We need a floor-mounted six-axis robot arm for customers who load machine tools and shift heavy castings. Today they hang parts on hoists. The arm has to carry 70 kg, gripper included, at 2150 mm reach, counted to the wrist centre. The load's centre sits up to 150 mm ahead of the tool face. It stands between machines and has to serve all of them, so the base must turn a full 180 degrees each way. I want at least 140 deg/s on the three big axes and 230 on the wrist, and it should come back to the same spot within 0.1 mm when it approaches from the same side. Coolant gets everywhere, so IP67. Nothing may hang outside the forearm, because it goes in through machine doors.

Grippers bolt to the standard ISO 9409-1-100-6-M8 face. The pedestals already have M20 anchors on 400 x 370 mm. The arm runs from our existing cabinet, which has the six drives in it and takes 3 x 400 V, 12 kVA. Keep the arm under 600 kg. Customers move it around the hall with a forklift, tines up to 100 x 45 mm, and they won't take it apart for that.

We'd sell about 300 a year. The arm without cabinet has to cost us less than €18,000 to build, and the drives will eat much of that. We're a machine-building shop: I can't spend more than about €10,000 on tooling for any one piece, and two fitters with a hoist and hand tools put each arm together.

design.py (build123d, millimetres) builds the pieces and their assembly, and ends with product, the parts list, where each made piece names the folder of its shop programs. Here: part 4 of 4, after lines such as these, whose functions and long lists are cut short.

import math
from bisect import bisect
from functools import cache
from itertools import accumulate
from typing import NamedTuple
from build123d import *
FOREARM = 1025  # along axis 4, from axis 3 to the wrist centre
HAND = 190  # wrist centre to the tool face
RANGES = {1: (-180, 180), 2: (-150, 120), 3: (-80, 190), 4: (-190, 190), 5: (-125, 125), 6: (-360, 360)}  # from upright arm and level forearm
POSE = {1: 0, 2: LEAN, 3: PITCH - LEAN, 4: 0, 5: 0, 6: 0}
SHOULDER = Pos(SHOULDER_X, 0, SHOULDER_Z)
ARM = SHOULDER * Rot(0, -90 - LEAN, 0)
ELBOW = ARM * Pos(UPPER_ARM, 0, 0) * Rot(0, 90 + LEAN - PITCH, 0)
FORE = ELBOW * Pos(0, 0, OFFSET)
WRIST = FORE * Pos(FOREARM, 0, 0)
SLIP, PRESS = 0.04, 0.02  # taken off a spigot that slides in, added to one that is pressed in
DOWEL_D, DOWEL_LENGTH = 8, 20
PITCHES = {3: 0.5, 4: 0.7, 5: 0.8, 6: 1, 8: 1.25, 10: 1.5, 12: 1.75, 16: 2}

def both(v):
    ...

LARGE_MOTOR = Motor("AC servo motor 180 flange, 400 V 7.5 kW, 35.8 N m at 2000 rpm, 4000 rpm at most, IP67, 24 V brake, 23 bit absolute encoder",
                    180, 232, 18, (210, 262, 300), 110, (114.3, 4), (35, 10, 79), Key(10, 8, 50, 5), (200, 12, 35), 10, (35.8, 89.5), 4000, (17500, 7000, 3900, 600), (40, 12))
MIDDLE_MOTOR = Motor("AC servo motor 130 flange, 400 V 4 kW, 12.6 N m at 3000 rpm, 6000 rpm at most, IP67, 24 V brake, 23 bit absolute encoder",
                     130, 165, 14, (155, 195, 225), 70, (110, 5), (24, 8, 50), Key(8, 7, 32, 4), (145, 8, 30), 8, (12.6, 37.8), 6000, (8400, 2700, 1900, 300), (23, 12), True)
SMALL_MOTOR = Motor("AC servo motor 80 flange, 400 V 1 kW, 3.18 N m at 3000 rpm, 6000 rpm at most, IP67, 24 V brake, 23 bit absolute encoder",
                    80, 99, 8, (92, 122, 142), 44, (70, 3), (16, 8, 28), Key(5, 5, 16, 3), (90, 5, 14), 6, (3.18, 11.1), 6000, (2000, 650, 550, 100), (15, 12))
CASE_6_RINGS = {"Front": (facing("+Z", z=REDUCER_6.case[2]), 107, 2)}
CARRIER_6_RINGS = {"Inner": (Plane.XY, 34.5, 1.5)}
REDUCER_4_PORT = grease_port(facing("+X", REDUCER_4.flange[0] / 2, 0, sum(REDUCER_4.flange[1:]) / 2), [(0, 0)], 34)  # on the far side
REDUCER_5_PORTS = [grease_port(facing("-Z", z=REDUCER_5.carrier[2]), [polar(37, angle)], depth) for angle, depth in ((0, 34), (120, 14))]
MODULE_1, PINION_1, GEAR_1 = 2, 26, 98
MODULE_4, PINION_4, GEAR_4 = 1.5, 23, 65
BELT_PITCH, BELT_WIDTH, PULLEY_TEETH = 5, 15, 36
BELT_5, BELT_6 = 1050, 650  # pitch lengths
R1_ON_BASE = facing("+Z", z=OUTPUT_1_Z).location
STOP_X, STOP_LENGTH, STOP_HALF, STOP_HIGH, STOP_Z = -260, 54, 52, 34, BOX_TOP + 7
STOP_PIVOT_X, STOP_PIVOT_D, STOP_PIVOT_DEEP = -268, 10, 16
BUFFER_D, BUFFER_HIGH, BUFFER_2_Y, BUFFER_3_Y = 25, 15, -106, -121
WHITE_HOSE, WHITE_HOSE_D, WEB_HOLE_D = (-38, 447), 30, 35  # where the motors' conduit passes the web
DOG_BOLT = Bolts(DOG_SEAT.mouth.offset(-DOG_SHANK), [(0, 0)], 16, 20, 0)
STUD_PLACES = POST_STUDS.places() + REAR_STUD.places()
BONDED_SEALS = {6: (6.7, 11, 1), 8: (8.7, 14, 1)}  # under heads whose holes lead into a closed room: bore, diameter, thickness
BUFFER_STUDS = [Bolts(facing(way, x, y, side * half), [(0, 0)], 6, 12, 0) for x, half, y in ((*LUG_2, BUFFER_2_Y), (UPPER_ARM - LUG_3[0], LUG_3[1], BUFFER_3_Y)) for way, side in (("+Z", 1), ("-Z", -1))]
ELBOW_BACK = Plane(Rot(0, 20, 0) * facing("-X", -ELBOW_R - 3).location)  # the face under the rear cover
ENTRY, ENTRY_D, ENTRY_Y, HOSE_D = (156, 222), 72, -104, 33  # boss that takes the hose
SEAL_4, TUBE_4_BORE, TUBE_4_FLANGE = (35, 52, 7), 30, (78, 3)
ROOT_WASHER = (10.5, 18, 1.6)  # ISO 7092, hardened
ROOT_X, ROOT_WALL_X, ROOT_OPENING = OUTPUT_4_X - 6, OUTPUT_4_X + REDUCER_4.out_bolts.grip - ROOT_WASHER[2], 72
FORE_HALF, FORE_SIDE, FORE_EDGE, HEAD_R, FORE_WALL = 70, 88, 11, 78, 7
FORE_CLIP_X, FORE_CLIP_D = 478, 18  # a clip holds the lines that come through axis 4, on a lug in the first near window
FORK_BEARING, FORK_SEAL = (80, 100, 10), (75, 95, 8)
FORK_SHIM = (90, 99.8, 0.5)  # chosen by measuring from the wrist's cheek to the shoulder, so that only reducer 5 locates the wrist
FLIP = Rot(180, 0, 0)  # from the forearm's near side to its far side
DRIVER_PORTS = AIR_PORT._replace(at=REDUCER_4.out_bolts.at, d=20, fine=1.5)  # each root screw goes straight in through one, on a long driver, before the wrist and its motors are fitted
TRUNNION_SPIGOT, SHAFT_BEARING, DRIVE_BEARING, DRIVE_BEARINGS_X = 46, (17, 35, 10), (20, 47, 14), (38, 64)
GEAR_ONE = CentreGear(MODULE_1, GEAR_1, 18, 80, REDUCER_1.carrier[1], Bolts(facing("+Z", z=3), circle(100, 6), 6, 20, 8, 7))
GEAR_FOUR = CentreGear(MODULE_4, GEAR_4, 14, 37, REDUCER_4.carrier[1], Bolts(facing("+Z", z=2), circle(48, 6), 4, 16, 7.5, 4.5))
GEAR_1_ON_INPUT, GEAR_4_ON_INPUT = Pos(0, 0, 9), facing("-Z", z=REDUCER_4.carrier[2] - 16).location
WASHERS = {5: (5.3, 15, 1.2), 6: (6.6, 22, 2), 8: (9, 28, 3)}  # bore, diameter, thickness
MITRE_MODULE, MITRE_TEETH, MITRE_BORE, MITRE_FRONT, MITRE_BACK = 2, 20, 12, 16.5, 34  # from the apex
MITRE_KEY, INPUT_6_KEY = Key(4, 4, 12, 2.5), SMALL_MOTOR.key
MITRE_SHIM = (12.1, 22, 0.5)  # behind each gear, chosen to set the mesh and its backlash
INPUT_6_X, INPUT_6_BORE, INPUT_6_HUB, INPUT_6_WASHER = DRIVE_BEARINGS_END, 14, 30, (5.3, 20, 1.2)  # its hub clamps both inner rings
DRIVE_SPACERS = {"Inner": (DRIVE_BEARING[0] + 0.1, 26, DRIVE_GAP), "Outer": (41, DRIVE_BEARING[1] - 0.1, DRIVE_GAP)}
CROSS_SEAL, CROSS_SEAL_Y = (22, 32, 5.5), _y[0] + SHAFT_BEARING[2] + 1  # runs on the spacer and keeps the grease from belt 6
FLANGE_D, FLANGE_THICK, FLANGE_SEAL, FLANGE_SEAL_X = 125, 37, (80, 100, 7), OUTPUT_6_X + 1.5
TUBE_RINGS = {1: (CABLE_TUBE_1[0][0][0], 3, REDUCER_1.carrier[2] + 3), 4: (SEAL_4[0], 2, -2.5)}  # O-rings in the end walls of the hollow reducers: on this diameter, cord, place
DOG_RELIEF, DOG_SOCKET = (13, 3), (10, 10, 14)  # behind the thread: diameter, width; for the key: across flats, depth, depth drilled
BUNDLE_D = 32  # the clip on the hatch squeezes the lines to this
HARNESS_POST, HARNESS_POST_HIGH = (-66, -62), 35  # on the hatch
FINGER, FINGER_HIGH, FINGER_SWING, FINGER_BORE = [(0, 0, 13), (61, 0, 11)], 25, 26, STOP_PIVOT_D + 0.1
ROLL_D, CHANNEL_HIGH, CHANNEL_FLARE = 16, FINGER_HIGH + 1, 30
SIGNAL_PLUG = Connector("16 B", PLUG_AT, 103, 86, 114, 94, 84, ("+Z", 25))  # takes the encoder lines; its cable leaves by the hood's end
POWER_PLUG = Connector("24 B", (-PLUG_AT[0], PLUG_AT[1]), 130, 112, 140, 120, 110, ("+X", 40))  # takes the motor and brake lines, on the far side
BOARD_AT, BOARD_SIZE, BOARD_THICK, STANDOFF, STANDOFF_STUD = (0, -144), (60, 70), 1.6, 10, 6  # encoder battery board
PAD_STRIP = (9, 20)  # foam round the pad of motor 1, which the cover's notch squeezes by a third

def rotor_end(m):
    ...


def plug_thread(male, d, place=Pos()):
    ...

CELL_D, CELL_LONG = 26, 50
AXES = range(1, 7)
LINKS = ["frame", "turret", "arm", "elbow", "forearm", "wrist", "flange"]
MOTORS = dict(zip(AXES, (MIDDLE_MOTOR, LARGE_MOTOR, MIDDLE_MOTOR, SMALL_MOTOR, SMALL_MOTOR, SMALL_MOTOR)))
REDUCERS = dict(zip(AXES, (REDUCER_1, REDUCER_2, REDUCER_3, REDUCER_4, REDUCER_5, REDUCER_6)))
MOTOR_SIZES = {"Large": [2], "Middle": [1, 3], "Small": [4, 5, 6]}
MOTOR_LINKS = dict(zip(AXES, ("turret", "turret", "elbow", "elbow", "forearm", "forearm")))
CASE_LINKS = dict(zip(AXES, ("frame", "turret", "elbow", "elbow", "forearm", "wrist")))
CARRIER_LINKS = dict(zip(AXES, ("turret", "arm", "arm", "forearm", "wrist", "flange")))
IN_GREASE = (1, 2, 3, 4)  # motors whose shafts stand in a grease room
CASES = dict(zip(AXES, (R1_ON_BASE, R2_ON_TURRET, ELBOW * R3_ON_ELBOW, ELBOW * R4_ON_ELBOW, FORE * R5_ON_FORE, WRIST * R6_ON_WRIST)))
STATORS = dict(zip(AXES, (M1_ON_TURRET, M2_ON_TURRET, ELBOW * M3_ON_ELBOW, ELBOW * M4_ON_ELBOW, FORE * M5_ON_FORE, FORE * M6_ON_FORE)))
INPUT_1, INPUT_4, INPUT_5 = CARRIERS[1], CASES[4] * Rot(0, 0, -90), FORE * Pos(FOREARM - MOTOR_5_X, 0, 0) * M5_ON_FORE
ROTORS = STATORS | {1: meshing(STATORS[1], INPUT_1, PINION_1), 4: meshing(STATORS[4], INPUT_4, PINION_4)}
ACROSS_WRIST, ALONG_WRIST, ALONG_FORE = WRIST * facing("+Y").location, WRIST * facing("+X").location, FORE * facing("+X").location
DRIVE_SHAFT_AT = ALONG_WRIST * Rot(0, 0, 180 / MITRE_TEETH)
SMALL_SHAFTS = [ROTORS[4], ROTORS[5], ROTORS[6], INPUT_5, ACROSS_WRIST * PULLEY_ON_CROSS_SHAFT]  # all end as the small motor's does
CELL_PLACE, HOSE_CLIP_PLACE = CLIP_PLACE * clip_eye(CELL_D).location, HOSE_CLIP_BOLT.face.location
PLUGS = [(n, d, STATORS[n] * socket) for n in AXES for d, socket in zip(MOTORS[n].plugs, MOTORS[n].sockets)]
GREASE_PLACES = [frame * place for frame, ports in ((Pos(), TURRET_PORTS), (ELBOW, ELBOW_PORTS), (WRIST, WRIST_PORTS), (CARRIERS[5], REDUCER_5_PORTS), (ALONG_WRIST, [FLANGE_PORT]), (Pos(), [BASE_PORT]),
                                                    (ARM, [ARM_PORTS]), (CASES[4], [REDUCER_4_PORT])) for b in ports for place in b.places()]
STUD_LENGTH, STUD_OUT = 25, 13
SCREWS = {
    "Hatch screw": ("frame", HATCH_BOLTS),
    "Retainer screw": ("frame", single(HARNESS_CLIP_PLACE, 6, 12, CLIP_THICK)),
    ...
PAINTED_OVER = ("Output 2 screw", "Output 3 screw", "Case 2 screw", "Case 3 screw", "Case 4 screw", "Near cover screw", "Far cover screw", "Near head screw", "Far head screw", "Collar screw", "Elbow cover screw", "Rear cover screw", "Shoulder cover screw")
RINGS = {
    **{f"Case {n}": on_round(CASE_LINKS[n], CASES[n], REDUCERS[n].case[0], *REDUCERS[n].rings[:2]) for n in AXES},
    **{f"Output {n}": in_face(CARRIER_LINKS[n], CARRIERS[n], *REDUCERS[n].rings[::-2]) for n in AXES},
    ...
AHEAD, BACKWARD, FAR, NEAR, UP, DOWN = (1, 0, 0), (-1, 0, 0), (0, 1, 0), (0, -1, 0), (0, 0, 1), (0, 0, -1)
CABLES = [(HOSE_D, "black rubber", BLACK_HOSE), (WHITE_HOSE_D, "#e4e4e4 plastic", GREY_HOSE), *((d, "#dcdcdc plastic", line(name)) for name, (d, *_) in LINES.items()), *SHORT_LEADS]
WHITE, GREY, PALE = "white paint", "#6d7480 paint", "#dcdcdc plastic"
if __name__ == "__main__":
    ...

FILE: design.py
    IRON, ALLOY, STEEL, SHEET, RUBBER = "ductile iron", "aluminium A356", "steel C45", "mild steel S235", "rubber NBR"
    GEAR_STEEL, TOUGH, S355, BAR_ALLOY = "case-hardening steel 16MnCr5", "alloy steel 42CrMo4", "structural steel S355", "aluminium 6061-T6"
    MADE = {
        "Base": (IRON, GREY), "Turret": (IRON, WHITE), "Upper arm": (IRON, WHITE), "Elbow housing": (ALLOY, WHITE), "Forearm": (ALLOY, WHITE), "Wrist body": (ALLOY, WHITE),
        "Shoulder cover": (ALLOY, WHITE), "Elbow cover": (ALLOY, WHITE), "Side cover": (ALLOY, WHITE), "Rear cover": ("aluminium 5052-H32", WHITE), "Connector plate": ("aluminium 5052-H32", GREY), "Hatch": (SHEET, GREY),
        "Right fork bracket": (SHEET, GREY), "Left fork bracket": (SHEET, GREY), "Motor plate": (SHEET, "zinc steel"), "Stop block": (STEEL, GREY), "Stop finger": (S355, "blackened steel"), "Stop dog": (TOUGH, WHITE),
        "Pinion 1": (GEAR_STEEL, "steel"), "Pinion 4": (GEAR_STEEL, "steel"), "Centre gear 1": (GEAR_STEEL, "steel"), "Centre gear 4": (GEAR_STEEL, "steel"),
        "Cross shaft": (STEEL, "steel"), "Drive shaft": (STEEL, "steel"), "Trunnion": (STEEL, "steel"), "Tool flange": (TOUGH, "nickel"), "Seal cap": (BAR_ALLOY, "dark grey paint"),
        "Cable tube 1": (S355, "steel"), "Cable tube 4": (STEEL, "steel"), "Cable retainer": (SHEET, "zinc steel"), "Gland plate": (SHEET, "zinc steel"),
        "Hose clamp": ("acetal (POM)", "black plastic"), "Hose clamp cap": ("acetal (POM)", "black plastic"), "Hose collar": (BAR_ALLOY, WHITE),
        "Cover post": (BAR_ALLOY, "aluminium"), "Rear post": (BAR_ALLOY, "aluminium"), "Battery board": ("FR4", "green plastic"), "Cable seal": (RUBBER, "black rubber"), "Shoulder gasket": ("foam", PALE),
        **{f"{where} gasket": (RUBBER, "black rubber") for where in ("Hatch", "Connector", "Elbow", "Rear", "Side")},
    }

    def threaded(threads):
        return {"threads": [t | {"from": [*t["from"]], "to": [*t["to"]]} for t in threads]} if threads else {}

    def bought(name, material, finish, grams=None, threads=()):
        return {"bought": name, "material": material, "finish": finish} | ({"grams": grams} if grams else {}) | threaded(threads)

    def thread(male, d, z0, z1, pitch=0):
        return {"male": male, "d": d, "pitch": pitch or PITCHES[d], "from": Vector(0, 0, z0), "to": Vector(0, 0, z1)}

    def motor_pieces(size, m):
        sockets = [plug_thread(True, d, place) for d, place in zip(m.plugs, m.sockets)]
        parts = (("stator", "steel", "black paint", ()), ("rotor", "steel", "steel", rotor_end(m).threads()), ("brake", "steel", "black paint", sockets), ("encoder", "aluminium", "red plastic", ()))
        return {f"{size} motor {part}": bought(m.name, material, finish, grams, threads) for (part, material, finish, threads), grams in zip(parts, m.grams)}

    def reducer_pieces(n, u):
        into = {1: GEAR_ONE.bolts.on(GEAR_1_ON_INPUT), 4: GEAR_FOUR.bolts.on(GEAR_4_ON_INPUT), 5: rotor_end(SMALL_MOTOR)}
        tapped = {1: [], 5: REDUCER_5_PORTS}.get(n, [u.out_bolts])
        parts = (("case", {1: GREY, 2: WHITE, 3: WHITE, 4: WHITE, 6: WHITE}.get(n, "steel"), REDUCER_4_PORT.threads() if n == 4 else ()), ("carrier", "steel", [t for b in tapped for t in b.threads()]), ("input", "steel", into[n].threads() if n in into else ()), ("main bearing", "steel", ()))
        return {f"Reducer {n} {part}": bought(u.name + ", with output seal" * (n < 6), "steel", finish, grams, threads) for (part, finish, threads), grams in zip(parts, u.grams)}

    sizes = lambda size: " x ".join(f"{v:g}" for v in size)
    seal = lambda size: bought(f"rotary shaft seal {sizes(size)}, type A", "rubber FKM", "brown rubber")
    parallel_key = lambda k: bought(f"parallel key DIN6885 A {sizes(k[:3])}", "steel", "steel")
    plain_washer = lambda d: bought(f"washer {sizes(WASHERS[d])}", "steel", "zinc steel")
    PLANNED = {"Turret": DOG_BOLT.threads(), "Stop dog": [thread(True, DOG_BOLT.d, -DOG_RELIEF[1], -DOG_BOLT.length)]}
    CONNECTOR = f"heavy-duty connector, size {SIGNAL_PLUG.size}, 72 crimp contacts and earth, 250 V 10 A, IP67"
    POWER_CONNECTOR = f"heavy-duty connector, size {POWER_PLUG.size}, earthed frame of six modules, 830 V: two of 2 x 70 A, two of 3 x 40 A + 4 x 10 A, one of 6 x 16 A; for the brakes one of 12 x 10 A, 250 V; IP67"
    PIECES = {
        **{name: {"folder": name.lower().replace(" ", "_"), "material": material, "finish": finish} | threaded(PLANNED.get(name)) for name, (material, finish) in MADE.items()},
        **{name: {"bought": f"ISO4762 M{b.d}x{b.length}", "finish": WHITE if name in PAINTED_OVER else "blackened steel"} for name, (_, b) in SCREWS.items()},
        **{name: piece for size, axes in MOTOR_SIZES.items() for name, piece in motor_pieces(size, MOTORS[axes[0]]).items()},
        **{name: piece for n in AXES for name, piece in reducer_pieces(n, REDUCERS[n]).items()},
        **{f"{name} O-ring": bought(f"O-ring {mean - cord:.0f} x {cord}", RUBBER, "black rubber") for name, (*_, mean, cord) in RINGS.items()},
        # Both rings of the 6003 are pressed in steel, so they have clearance C3. The 6204 are open and run in the wrist's grease
        **{f"{name} {side} ring": piece for side in ("inner", "outer") for name, piece in (("Cross shaft bearing", bought(f"sealed ball bearing 6003-2RS C3, {sizes(SHAFT_BEARING)}", "steel", "steel", 20)), ("Drive shaft bearing", {"bought": "BEARING 6204"}),
                                                                                           ("Fork bearing", bought(f"sealed ball bearing 61816-2RS, {sizes(FORK_BEARING)}", "steel", "steel", 75)))},
        "Tube seal": seal(SEAL_4), "Fork seal": seal(FORK_SEAL), "Flange seal": seal(FLANGE_SEAL), "Cross shaft seal": seal(CROSS_SEAL),
        **{f"{name} spacer": bought(f"ground spacer ring {sizes(size)}", "steel", "steel") for name, size in DRIVE_SPACERS.items()},
        "Mitre shim": bought(f"shim ring {sizes(MITRE_SHIM)}", "steel", "steel"), "Fork shim": bought(f"shim ring {sizes(FORK_SHIM)}", "steel", "steel"),
        "Root washer": bought(f"hardened washer ISO 7092 {sizes(ROOT_WASHER)}", "steel", "blackened steel"),
        "Large key": parallel_key(LARGE_MOTOR.key), "Middle key": parallel_key(MIDDLE_MOTOR.key), "Small key": parallel_key(SMALL_MOTOR.key), "Mitre key": parallel_key(MITRE_KEY), "Input 6 key": parallel_key(INPUT_6_KEY),
        "Pinion washer": plain_washer(8), "Shaft end washer": plain_washer(6), "Mitre washer": plain_washer(5), "Shim ring": bought("support washer DIN988 17 x 22 x 2", "steel", "steel"),
        "Bearing spacer": bought("hardened and ground seal sleeve 17 x 22 x 8", "steel", "steel"), "Input 6 washer": bought(f"washer {sizes(INPUT_6_WASHER)}", "steel", "zinc steel"),
        "Plate washer": {"bought": "ISO7089 M5"}, "Post screw": {"bought": "ISO7380 M6x16"},
        **{name: bought(f"bonded seal M{d}, {sizes(BONDED_SEALS[d])}, nitrile", "steel", "zinc steel") for name, d in (("Post screw seal", 6), ("Cover screw seal", 8))},
        "Hose bush": bought(f"sealing bush for a hose of {HOSE_D}", RUBBER, "black rubber"), "Conduit bush": bought(f"grommet for a conduit of {WHITE_HOSE_D}", RUBBER, PALE),
        "Pad strip": bought(f"self-adhesive closed-cell strip {sizes(PAD_STRIP)}", "foam", PALE), "Hose clip": bought(f"P-clip {HOSE_D} x 15", "steel", "blackened steel"),
        "Circlip": bought("bore circlip DIN 472 47 x 1.75, groove 49.5 x 1.85", "spring steel", "blackened steel") | {"flexible": True},
        "Mitre gear": bought(f"hardened mitre gear, module {MITRE_MODULE}, {MITRE_TEETH} teeth", "steel", "steel"),
        "Pulley": bought(f"timing pulley HTD 5M, {PULLEY_TEETH} teeth, for {BELT_WIDTH} wide", "aluminium", "aluminium"),
        **{f"Belt {n}": bought(f"timing belt HTD 5M, {BELT_WIDTH} wide, {length} long", "rubber CR", "black rubber") for n, length in ((5, BELT_5), (6, BELT_6))},
        "Output dowel": bought(f"hardened diamond locating pin, shank {DOWEL_D} m6, head {DOWEL_D - SLIP:g}, {DOWEL_LENGTH} long", "steel", "steel"),
        "Stop pivot": {"bought": f"ISO2338 {STOP_PIVOT_D}x{STOP_PIVOT_DEEP + STOP_HIGH}"}, "Post stud": {"bought": f"ISO4026 M8x{STUD_LENGTH}"},
        "Grease plug": bought("taper screw plug DIN906 M10x1", "steel", "zinc steel", threads=[thread(True, 10, 0, -8, 1)]),
        "Driver plug": bought("taper screw plug DIN906 M20x1.5", "steel", WHITE, threads=[thread(True, DRIVER_PORTS.d, 0, -10, DRIVER_PORTS.pitch)]),
        "Stop roll": bought(f"polyurethane spring rod {ROLL_D} x {FINGER_HIGH}, 90 Shore A", "TPU", "#c8c8c8 plastic"),
        "Buffer": bought(f"polyurethane buffer {BUFFER_D} x {BUFFER_HIGH} with M6 stud", "TPU", "#c8c8c8 plastic", 14, [thread(True, 6, 0, -10)]),
        "Air fitting": bought("push-in bulkhead union for 8 mm tube, M14x1 with coated thread", "brass", "nickel", threads=[thread(True, 14, 0, -18, 1)]),
        **{f"M{d} plug": bought(f"keyed circular {use} plug M{d}x1, {rating}, IP67", "PA6", "black plastic", grams, [plug_thread(False, d)])
           for d, use, rating, grams in ((12, "encoder", "30 V 2 A", 15), (15, "power", "630 V 14 A", 25), (23, "power", "630 V 30 A", 70), (40, "power", "630 V 70 A", 220))},
        "Board standoff": bought(f"hexagon standoff M3 x {STANDOFF}, male and female", "brass", "nickel", threads=[thread(True, 3, 0, -STANDOFF_STUD), thread(False, 3, STANDOFF, STANDOFF - 7)]),
        "Retainer post": bought(f"hexagon standoff M6 x {HARNESS_POST_HIGH}", "steel", "zinc steel", threads=[thread(False, 6, 0, 14), thread(False, 6, HARNESS_POST_HIGH, HARNESS_POST_HIGH - 14)]),
        "Harness clip": bought(f"P-clip {BUNDLE_D} x 15", "steel", "blackened steel"), "Forearm clip": bought(f"P-clip {FORE_CLIP_D} x 15", "PA6", "black plastic"),
        "Connector housing": bought(CONNECTOR, "aluminium", "#b4b7bd paint", 130), "Connector insert": bought(CONNECTOR, "PC", "grey plastic", 140),
        "Connector hood": bought(CONNECTOR, "aluminium", "#b4b7bd paint", 290), "Connector lever": bought(CONNECTOR, "steel", "zinc steel", 25),
        "Connector seal": bought(f"flange gasket for a size {SIGNAL_PLUG.size} housing", RUBBER, "black rubber"),
        "Power connector housing": bought(POWER_CONNECTOR, "aluminium", "#b4b7bd paint", 160), "Power connector insert": bought(POWER_CONNECTOR, "PC", "grey plastic", 260),
        "Power connector hood": bought(POWER_CONNECTOR, "aluminium", "#b4b7bd paint", 360), "Power connector lever": bought(POWER_CONNECTOR, "steel", "zinc steel", 25),
        "Power connector seal": bought(f"flange gasket for a size {POWER_PLUG.size} housing", RUBBER, "black rubber"),
        "Battery": bought("lithium thionyl chloride cell, size C, 3.6 V 8.5 Ah, with lead and plug", "steel", "purple plastic", 52),
        "Battery clip": bought(f"P-clip {CELL_D} x 15", "PA6", "black plastic"), "Earth terminal": bought("ring terminal M5, 4 mm2", "copper", "tin"),
    }

    def copies(name, *numbers):
        """The copies of a piece: those with the numbers given, a whole set of screws, or the only one."""
        return [f"{name}-{k}" for k in numbers or range(1, len(SCREWS[name][1].at) + 1 if name in SCREWS else 2)]

    def one_of(*names):
        return [f"{name}-1" for name in names]

    def motor(n, *parts):
        size = next(size for size, axes in MOTOR_SIZES.items() if n in axes)
        return [f"{size} {'key' if part == 'key' else 'motor ' + part}-{MOTOR_SIZES[size].index(n) + 1}" for part in parts]

    plugs = lambda n: [f"M{d} plug-{sum(size == d for _, size, _ in PLUGS[:k])}" for k, (axis, d, _) in enumerate(PLUGS, 1) if axis == n]
    posts = range(1, len(STUD_PLACES) + 1)
    root_screws = range(1, len(DRIVER_PORTS.at) + 1)
    case = lambda n: [f"Reducer {n} case-1", *copies(f"Reducer {n} main bearing", 1, 2)]
    bearing = lambda name, k=1: [f"{name} bearing {side} ring-{k}" for side in ("inner", "outer")]
    shaft_end = lambda k: [f"Small key-{k}", f"Pulley-{k - 1}" if k > 1 else "Pinion 4-1", f"Shaft end washer-{k}"]
    mitre = lambda k: [f"Mitre {part}-{k}" for part in ("key", "gear", "washer")]

    BODIES = {
        "frame": ["Base-1"],
        "stop finger": ["Stop finger-1"],
        "turret": [*one_of("Turret", "Cable tube 1", "Stop dog", "Shoulder gasket", "Shoulder cover", "Rear post", "Gland plate", "Cable seal", "Cable retainer", "Hose clip", "Conduit bush", "Pad strip"),
                   *copies("Post stud", *posts), *copies("Cover post", *posts[:-1]), *copies("Cover screw seal", *posts), *copies("Grease plug", 1, 2, 3, 4)],
        "arm": ["Upper arm-1", *copies("Hose clamp", 1, 2), *copies("Hose clamp cap", 1, 2), *copies("Buffer", 1, 2, 3, 4), *copies("Grease plug", 15, 16)],
        "elbow": [*one_of("Elbow housing", "Elbow gasket", "Elbow cover", "Rear gasket", "Rear cover", "Hose collar", "Hose bush", "Tube seal"), *copies("Grease plug", 5, 6, 7, 8, 17)],
        "forearm": [*one_of("Forearm", "Cable tube 4", "Forearm clip", "Belt 5", "Belt 6", "Fork bearing outer ring", "Fork shim", "Fork seal"), *copies("Root washer", *root_screws), *copies("Driver plug", *root_screws),
                    "Air fitting-2", *copies("Motor plate", 1, 2), *copies("Plate washer", *range(1, 9)), *copies("Side gasket", 1, 2), *copies("Side cover", 1, 2)],
        "wrist": [*one_of("Wrist body", "Trunnion", "Fork bearing inner ring", "Cross shaft seal", "Outer spacer", "Circlip", "Seal cap", "Flange seal"),
                  *copies("Cross shaft bearing outer ring", 1, 2), *copies("Drive shaft bearing outer ring", 1, 2), *copies("Grease plug", 9, 10, 11, 12)],
        "flange": ["Tool flange-1", "Grease plug-13"],
        "input 1": one_of("Reducer 1 input", "Centre gear 1"),
        "input 4": one_of("Reducer 4 input", "Centre gear 4"),
        "input 5": ["Reducer 5 input-1", *shaft_end(4)],
        "cross shaft": [*one_of("Cross shaft", "Shim ring", "Bearing spacer"), *copies("Cross shaft bearing inner ring", 1, 2), *shaft_end(5), *mitre(1), "Mitre shim-1"],
        "drive shaft": [*one_of("Drive shaft", "Inner spacer", "Reducer 6 input", "Input 6 key", "Input 6 washer"), *copies("Drive shaft bearing inner ring", 1, 2), *mitre(2), "Mitre shim-2"],
        "rotor 1": [*motor(1, "rotor", "key"), *one_of("Pinion 1", "Pinion washer")],
        **{f"rotor {n}": [*motor(n, "rotor", "key"), f"Reducer {n} input-1"] for n in (2, 3)},
        **{f"rotor {n}": [*motor(n, "rotor"), *shaft_end(n - 3)] for n in (4, 5, 6)},
    }
    for name, (link, _) in SCREWS.items():
        BODIES[link] += copies(name)
    for name, (link, *_) in RINGS.items():
        BODIES[link] += one_of(f"{name} O-ring")
    for n in AXES:
        BODIES[MOTOR_LINKS[n]] += motor(n, "stator", "brake", "encoder") + plugs(n)
        BODIES[CASE_LINKS[n]] += case(n)
        BODIES[CARRIER_LINKS[n]] += one_of(f"Reducer {n} carrier") + copies("Output dowel", n)

    def way(place, local=UP):
        return [round(v, 6) for v in (place * Pos(*local)).position - place.position]

    def hinge(name, link, moves, place, axis=UP, **more):
        return {"name": name, "type": "hinge", "on": link, "moves": moves, "at": [*place.position], "axis": way(place, axis), **more}

    def put(parts, direction, travel):
        return {"put": [parts] if isinstance(parts, str) else parts, "from": [*direction], "travel": travel}

    def fasten(name):
        b = SCREWS[name][1]
        return put(copies(name), way(b.face.location), math.ceil(b.length + b.sunk + 10))

    def group(name, first, *steps):
        return {"group": name, "steps": [{"put": [first] if isinstance(first, str) else first}, *steps]}

    def laid(name):
        return put(f"{name} O-ring-1", way(RINGS[name][1]), 30)

    def stretched(name):
        return {"put": one_of(f"{name} O-ring"), "in_place": "opened"}

    def reducer_group(n, *more):
        """The unit with its O-rings and dowel. The input gears of axes 2, 3 and 6 come in and out with their shafts."""
        unit = case(n) + one_of(f"Reducer {n} carrier") + one_of(f"Reducer {n} input") * (n not in (2, 3, 6))
        rings = [stretched(f"Case {n}"), laid(f"Output {n}"), put(f"Output dowel-{n}", way(CASES[n]), 40)]
        return group(f"reducer {n}", unit, *rings, *[stretched(f"Tube {n}")] * (n in TUBE_RINGS), *more)

    def input_on(n):
        return [put(motor(n, "key"), way(ROTORS[n], AHEAD), 110), put(f"Reducer {n} input-1", way(ROTORS[n]), 90), fasten(f"Rotor {n} screw")]

    def wheel_on(shaft, parts, screw):
        """Key, wheel, washer and screw go onto a shaft's end."""
        return [{"put": parts[:1], "path": [way(shaft, (4, 0, 0)), way(shaft, (0, 0, 50))]}, put(parts[1], way(shaft), 60), put(parts[2], way(shaft), 30), fasten(screw)]

    def plug_in(n):
        return put(plugs(n), way(STATORS[n] * MOTORS[n].sockets[0]), 15)

    def motor_group(n, *more):
        """The small motors are plugged outside, on leads drawn out through their openings, and go in after the harness."""
        seat = [put(f"Motor {n} O-ring-1", way(STATORS[n]), 100)] if n in IN_GREASE else [put(f"Motor plate-{n - 4}", way(STATORS[n]), 40), fasten(f"Motor {n} screw")]
        return group(f"motor {n}", motor(n, "stator", "rotor", "brake", "encoder"), *[plug_in(n)] * (n > 3), *seat, *more)

    def hose_clamp(k, screw, along):
        closed = group(f"hose clamp {k}", f"Hose clamp-{k}", put(f"Hose clamp cap-{k}", FAR, 30), fasten(screw))
        return [closed, {"put": [f"@hose clamp {k}"], "path": [[v * along for v in way(ARM, AHEAD)], [0, -110, 0]]}]

    def connector_on(name):
        unit = [*one_of(f"{name} housing", f"{name} insert", f"{name} hood"), *copies(f"{name} lever", 1, 2)]
        return [put(f"{name} seal-1", BACKWARD, 20), put(unit, BACKWARD, 40), fasten(f"{name} screw")]

    def plug_up(*numbers):
        return [put(f"Grease plug-{k}", way(GREASE_PLACES[k - 1]), 40) for k in numbers]

    FORWARD, REARWARD = way(FORE, AHEAD), way(FORE, BACKWARD)
    ORDER = [
        {"put": ["Base-1"]},
        group("stop block", "Stop block-1", put(copies("Stop roll", 1, 2), DOWN, 40)),
        put("Stop pivot-1", UP, 80), put("Stop finger-1", UP, 80), put("@stop block", UP, 80), fasten("Stop block screw"), *plug_up(14),
        reducer_group(1, stretched("Drain"), put("Centre gear 1-1", UP, 30), fasten("Centre gear 1 screw")),
        put("@reducer 1", UP, 120), fasten("Case 1 screw"),
        group("turret", "Turret-1", put("Cable tube 1-1", DOWN, 100), put("Stop dog-1", DOWN, 70), put("Conduit bush-1", FAR, 30), *plug_up(1, 2, 3, 4)),
        put("@turret", UP, 160), fasten("Output 1 screw"),
        motor_group(1, *wheel_on(ROTORS[1], [*motor(1, "key"), *one_of("Pinion 1", "Pinion washer")], "Rotor 1 screw")),
        put("@motor 1", UP, 120), fasten("Motor 1 screw"),
        reducer_group(2), put("@reducer 2", NEAR, 220), fasten("Case 2 screw"),
        motor_group(2, *input_on(2)), put("@motor 2", FAR, 300), fasten("Motor 2 screw"),
        group("upper arm", "Upper arm-1", *(put(f"Buffer-{k}", way(ARM * b.face.location), 80) for k, b in enumerate(BUFFER_STUDS, 1)), *plug_up(15, 16)),
        put("@upper arm", NEAR, 160), fasten("Output 2 screw"),
        reducer_group(3), motor_group(3, *input_on(3)),
        reducer_group(4, put("Centre gear 4-1", REARWARD, 30), fasten("Centre gear 4 screw"), *plug_up(17)), motor_group(4, *wheel_on(ROTORS[4], shaft_end(1), "Rotor 4 screw")),
        group("elbow", "Elbow housing-1", *plug_up(5, 6, 7, 8), put("@reducer 3", NEAR, 140), fasten("Case 3 screw"), put("@motor 3", FAR, 200), fasten("Motor 3 screw"),
              put("Tube seal-1", FORWARD, 80), put("@reducer 4", FORWARD, 90), fasten("Case 4 screw"), put("Cable tube 4-1", FORWARD, 140)),
        put("@elbow", FAR, 80), fasten("Output 3 screw"),
        group("forearm", "Forearm-1", put("Air fitting-2", FORWARD, 240), put("Fork seal-1", FAR, 60), put("Fork shim-1", FAR, 60)),
        put("@forearm", FORWARD, 40), *(put(parts, FORWARD, FOREARM + HEAD_R - ROOT_X) for parts in (copies("Root washer", *root_screws), copies("Output 4 screw"))), put(copies("Driver plug", *root_screws), FORWARD, 240),
        group("drive shaft", "Drive shaft-1", put(bearing("Drive shaft", 1), FORWARD, 90), put("Inner spacer-1", FORWARD, 70), put("Outer spacer-1", FORWARD, 70), put(bearing("Drive shaft", 2), FORWARD, 60),
              put("Input 6 key-1", way(DRIVE_SHAFT_AT, AHEAD), 30), put("Reducer 6 input-1", FORWARD, 40), put("Input 6 washer-1", FORWARD, 20), fasten("Input 6 screw"),
              put("Mitre shim-2", REARWARD, 30), *wheel_on(DRIVE_SHAFT_AT * FLIP, mitre(2), "Drive shaft gear screw")),
        group("seal cap", "Seal cap-1", put("Flange seal-1", REARWARD, 40)), reducer_group(6, *(laid(f"{name} 6") for name in CASE_6_RINGS | CARRIER_6_RINGS)),
        group("wrist", "Wrist body-1", *plug_up(9, 10), put("@drive shaft", FORWARD, 140), put("Circlip-1", FORWARD, 100), put("@reducer 6", FORWARD, 60),
              laid("Trunnion"), put("@seal cap", FORWARD, 30), fasten("Case 6 screw"), put("Tool flange-1", FORWARD, 50), fasten("Output 6 screw"), *plug_up(13)),
        group("cross shaft", "Cross shaft-1", put(bearing("Cross shaft", 1), FAR, 60), put("Mitre shim-1", NEAR, 30), *wheel_on(ACROSS_WRIST * FLIP, mitre(1), "Cross shaft gear screw")),
        group("trunnion", "Trunnion-1", put(bearing("Fork"), NEAR, 50), stretched("Spigot"), put("Cross shaft seal-1", FAR, 40), put("@cross shaft", NEAR, 70), put("Bearing spacer-1", FAR, 50),
              put(bearing("Cross shaft", 2), FAR, 50), put("Shim ring-1", FAR, 40)),
        reducer_group(5, laid("Inner 5"), *plug_up(11, 12)), motor_group(5, *wheel_on(ROTORS[5], shaft_end(2), "Rotor 5 screw")), motor_group(6, *wheel_on(ROTORS[6], shaft_end(3), "Rotor 6 screw")),
        put("@wrist", FORWARD, 170), put("@reducer 5", NEAR, 100), fasten("Case 5 screw"), fasten("Output 5 screw"),
        put("@trunnion", FAR, 110), fasten("Trunnion screw"), *wheel_on(INPUT_5, shaft_end(4), "Input 5 screw"), *wheel_on(SMALL_SHAFTS[-1], shaft_end(5), "Cross shaft pulley screw"),
        # The harness goes in here, with its gland and hose clamps on it; bushes and clips are closed round it
        put("Gland plate-1", UP, 50), put("Cable seal-1", UP, 50), put("Cable retainer-1", UP, 40), fasten("Gland screw"),
        *hose_clamp(1, "Lower cap screw", -95), *hose_clamp(2, "Upper cap screw", 112), fasten("Hose clamp screw"),
        put("Hose clip-1", way(HOSE_CLIP_PLACE, NEAR), 90), {"put": copies("Hose clip screw"), "path": [way(HOSE_CLIP_PLACE, (0, 0, 25)), [0, -150, 0]]},
        plug_in(1), plug_in(2), plug_in(3), put("@motor 4", REARWARD, 400), fasten("Motor 4 screw"),
        put("@motor 5", NEAR, 200), put(copies("Plate washer", 1, 2, 3, 4), NEAR, 30), fasten("Near plate screw"), put("@motor 6", FAR, 200), put(copies("Plate washer", 5, 6, 7, 8), FAR, 30), fasten("Far plate screw"),
        put("Forearm clip-1", FAR, 140), fasten("Forearm clip screw"),
        # The belts are endless: each goes on with its motor slid forward and its pulley drawn, and the plate's screws are tightened at its tension
        {"put": ["Belt 5-1"], "in_place": "wound"}, {"put": ["Belt 6-1"], "in_place": "wound"},
        put("Hose bush-1", NEAR, 40), put("Hose collar-1", NEAR, 40), fasten("Collar screw"),
        group("hatch", "Hatch-1", put("Hatch gasket-1", UP, 20), put("Retainer post-1", UP, 20), put("Post screw seal-1", DOWN, 20), put("Post screw-1", DOWN, 30), put("Harness clip-1", UP, 20), fasten("Retainer screw")),
        put("@hatch", DOWN, 130), fasten("Hatch screw"),
        group("connector plate", "Connector plate-1", put("Air fitting-1", BACKWARD, 40), *connector_on("Connector"), *connector_on("Power connector"),
              put(copies("Board standoff", 1, 2, 3, 4), AHEAD, 20), put("Battery board-1", AHEAD, 20), fasten("Board screw"), put("Battery clip-1", AHEAD, 20), put("Battery-1", DOWN, 90), fasten("Clip screw"),
              put("Earth terminal-1", AHEAD, 20), fasten("Earth screw")),
        put("Connector gasket-1", BACKWARD, 30), put("@connector plate", BACKWARD, 60), fasten("Connector plate screw"),
        put(copies("Post stud", *posts), FAR, 60), put([*copies("Cover post", *posts[:-1]), "Rear post-1"], FAR, 330), put("Pad strip-1", FAR, 160), put("Shoulder gasket-1", FAR, 300),
        put("Shoulder cover-1", FAR, 320), put(copies("Cover screw seal", *posts), FAR, 20), fasten("Shoulder cover screw"),
        put("Elbow gasket-1", FAR, 220), put("Elbow cover-1", FAR, 220), fasten("Elbow cover screw"),
        put("Rear gasket-1", way(ELBOW * ELBOW_BACK.location), 40), put("Rear cover-1", way(ELBOW * ELBOW_BACK.location), 40), fasten("Rear cover screw"),
        put("Side gasket-1", NEAR, 50), put("Side cover-1", NEAR, 50), fasten("Near cover screw"), fasten("Near head screw"),
        put("Side gasket-2", FAR, 50), put("Side cover-2", FAR, 50), fasten("Far cover screw"), fasten("Far head screw"),
        put(one_of("Right fork bracket", "Left fork bracket"), NEAR, 60), fasten("Near bracket screw"), put(["Right fork bracket-2", "Left fork bracket-2"], FAR, 60), fasten("Far bracket screw"),
    ]

    SPEEDS = dict(zip(AXES, (180, 155, 200, 260, 260, 370)))
    PEAK_LIMITS = {3: 3100}  # N m, held by the controller to spare the bearings of reducer 4
    FIRST_STAGE = {1: GEAR_1 / PINION_1, 4: GEAR_4 / PINION_4}

    def drive(n):
        """What the motor gives through its gearing, and no more than the reducer bears."""
        ratio = FIRST_STAGE.get(n, 1) * REDUCERS[n].ratio
        rated, peak = (math.floor(min(torque * ratio * (0.8 if n == 6 else 0.85), times * REDUCERS[n].rated)) for torque, times in zip(MOTORS[n].torque, (1, REDUCERS[n].surge)))
        peak = min(peak, PEAK_LIMITS.get(n, peak))
        speed = min(SPEEDS[n], math.floor(6 * MOTORS[n].rpm / ratio))
        return {"joint": f"axis {n}", "by": motor(n, "stator", "rotor"), "rated": rated, "peak": peak, "speed": speed, "brake": True} | ({"with": "axis 5"} if n == 6 else {})

    def geared(follows, n, sign):
        return {"follows": follows, "drive": f"axis {n}", "ratio": sign * REDUCERS[n].ratio, "between": one_of(f"Reducer {n} input", f"Reducer {n} carrier"), "unit": True}

    product = {
        "name": "Six-axis industrial robot, 70 kg, 2150 mm",
        "yearly": 300,
        "pieces": PIECES,
        "bodies": BODIES,
        # The dowels' shanks and the stop's pivot are m6 in H7, and bearings k5 and M7; the shanks are drawn at their nominal size
        "joins": [[*one_of(a, b), "press"] for a, b in (("Cable tube 1", "Turret"), ("Stop pivot", "Base"), ("Tube seal", "Elbow housing"), ("Fork seal", "Forearm"), ("Flange seal", "Seal cap"), ("Fork bearing outer ring", "Forearm"),
                                                        ("Fork bearing inner ring", "Trunnion"), ("Cross shaft seal", "Trunnion"))]
        + [[f"Drive shaft bearing {side} ring-{k}", seat, "press"] for k in (1, 2) for side, seat in (("inner", "Drive shaft-1"), ("outer", "Wrist body-1"))]
        + [[roll, "Stop block-1", "press"] for roll in copies("Stop roll", 1, 2)]
        + [[f"Cross shaft bearing {side} ring-{k}", seat, "press"] for k in (1, 2) for side, seat in (("inner", "Cross shaft-1"), ("outer", "Trunnion-1"))]
        + [[f"Output dowel-{n}", f"Reducer {n} carrier-1", "press"] for n in AXES]
        + [[*one_of(a, b), "press"] for a, b in (("Cable seal", "Cable tube 1"), ("Hose bush", "Elbow housing"), ("Conduit bush", "Turret"))]
        + [["Pad strip-1", "Turret-1", "glue"], ["Battery clip-1", "Battery-1", "clamp"], ["Circlip-1", "Wrist body-1", "snap"]],

        "joints": [
            *(hinge(f"axis {n}", LINKS[n - 1], LINKS[n], frame, axis, range=[end - POSE[n] for end in RANGES[n]])
              for n, frame, axis in zip(AXES, (R1_ON_BASE, SHOULDER, ELBOW, CASES[4], WRIST, CASES[6]), (UP, NEAR, NEAR, UP, NEAR, UP))),
            *(hinge(f"rotor {n}", MOTOR_LINKS[n], f"rotor {n}", ROTORS[n]) for n in AXES),
            hinge("input 1", "turret", "input 1", INPUT_1), hinge("input 4", "elbow", "input 4", INPUT_4), hinge("input 5", "forearm", "input 5", INPUT_5),
            hinge("cross shaft", "wrist", "cross shaft", ACROSS_WRIST), hinge("drive shaft", "wrist", "drive shaft", DRIVE_SHAFT_AT),
            hinge("stop finger", "frame", "stop finger", Pos(STOP_PIVOT_X, 0, STOP_Z), range=[*both(FINGER_SWING)]),
        ],
        "stops": [{"joint": "stop finger", "at": end, "between": ["Stop finger-1", roll]} for end, roll in zip(both(FINGER_SWING), copies("Stop roll", 1, 2))],
        "followers": [{"joint": "stop finger", "between": one_of("Stop finger", "Stop dog"), "pushed": True}],
        "couples": [
            geared("input 1", 1, 1), {"follows": "rotor 1", "drive": "input 1", "ratio": FIRST_STAGE[1], "between": one_of("Pinion 1", "Centre gear 1")},
            geared("rotor 2", 2, 1), geared("rotor 3", 3, -1),
            geared("input 4", 4, 1), {"follows": "rotor 4", "drive": "input 4", "ratio": -FIRST_STAGE[4], "between": one_of("Pinion 4", "Centre gear 4")},
            geared("input 5", 5, 1), {"follows": "rotor 5", "drive": "input 5", "between": copies("Pulley", 1, 3), "belt": "Belt 5-1"},
            geared("drive shaft", 6, 1), {"follows": "cross shaft", "drive": "drive shaft", "ratio": -1, "between": copies("Mitre gear", 1, 2)},
            {"follows": "rotor 6", "drive": "cross shaft", "between": copies("Pulley", 2, 4), "belt": "Belt 6-1"},
        ],
        "drives": [drive(n) for n in AXES],
        "tools": [{"on": "Tool flange-1", "at": [*(WRIST * Pos(HAND, 0, 0)).position], "payload_kg": 70}],
        # Supply, all from the control cabinet (3 x 400 V, 12 kVA) through the base's two connectors, size 24 B for motors and brakes and size 16 B for the encoders:
        #   motor rail, six servo drives on a 560 V link: motor 2, 20 A and 50 A peak; line "power 2", 4 x 6 + 2 x 0.5 mm2; plug M40, 70 A
        #                                                 motors 1 and 3, 9 A and 27 A peak; lines "power 1" and "power 3", 4 x 2.5 + 2 x 0.5 mm2; plugs M23, 30 A
        #                                                 motors 4 to 6, 2.4 A and 8.4 A peak; lines "power 4" to "power 6", 4 x 0.75 + 2 x 0.34 mm2; plugs M15, 14 A
        #   power connector, modules from the bottom: 1 and 2 (70 A), the four cores of motor 2; 3 and 4, the phases of motors 1 and 3 (40 A) and the four cores of motors 4 and 5 (10 A);
        #                                          5 (16 A), the four cores of motor 6 and the earth cores of motors 1 and 3; 6 (10 A), the six brake pairs
        #   brake rail, 24 V 5 A: one output a brake (1 A on axes 1 to 3, 0.4 A on axes 4 to 6), by the thin pair in its power line; without power the brakes close
        #   encoder rail, 5 V 1.2 A: each drive's feedback input, by lines "encoder 1" to "encoder 6", three shielded pairs, with the winding's temperature; plugs M12; each core and each line's shield has its own contact in the 72-pole insert
        #   backup rail, 3.6 V 0.6 mA: the battery, through the battery board to the 72-pole insert, and from there, bridged on the robot's side, by the third pair of each encoder line
        #   earth: the leading earth contact of the power connector's frame to the terminal on the plate, which lies on bare metal; the site's earth to the pad on the base; the fourth core of each power line bonds its motor and that link
        #   the stop buttons on cabinet and pendant take the torque off all six drives and drop the brake rail; the arm has no fan
        "cables": [{"d": d, "finish": finish, "through": [[link, [*at], [*direction]] for link, at, direction in path]} for d, finish, path in CABLES],
        "order": ORDER,
        "show": [{"move": dict(zip((f"axis {n}" for n in AXES), angles)), "seconds": seconds} for angles, seconds in (
            ((-60, -50, -3, 0, -45, 0), 1.3), ((-60, -68, -3, 0, -27, 90), 0.7), ((-60, -35, 10, 0, -73, 90), 0.8), ((70, -25, 15, 120, 70, -120), 1.6), ((70, -60, 5, 180, 43, -280), 1), ((0, 0, 0, 0, 0, 0), 1.6))],
        "spec": {"grams": 530000, "volts": 400, "ip": 67, "mates": [["Tool flange-1", "PCD 100"]]},
        "carries": [{"on": ["Tool flange-1"], "newtons": 690}],
        "stands": False,
        "mounted": ["Base-1"],
    }
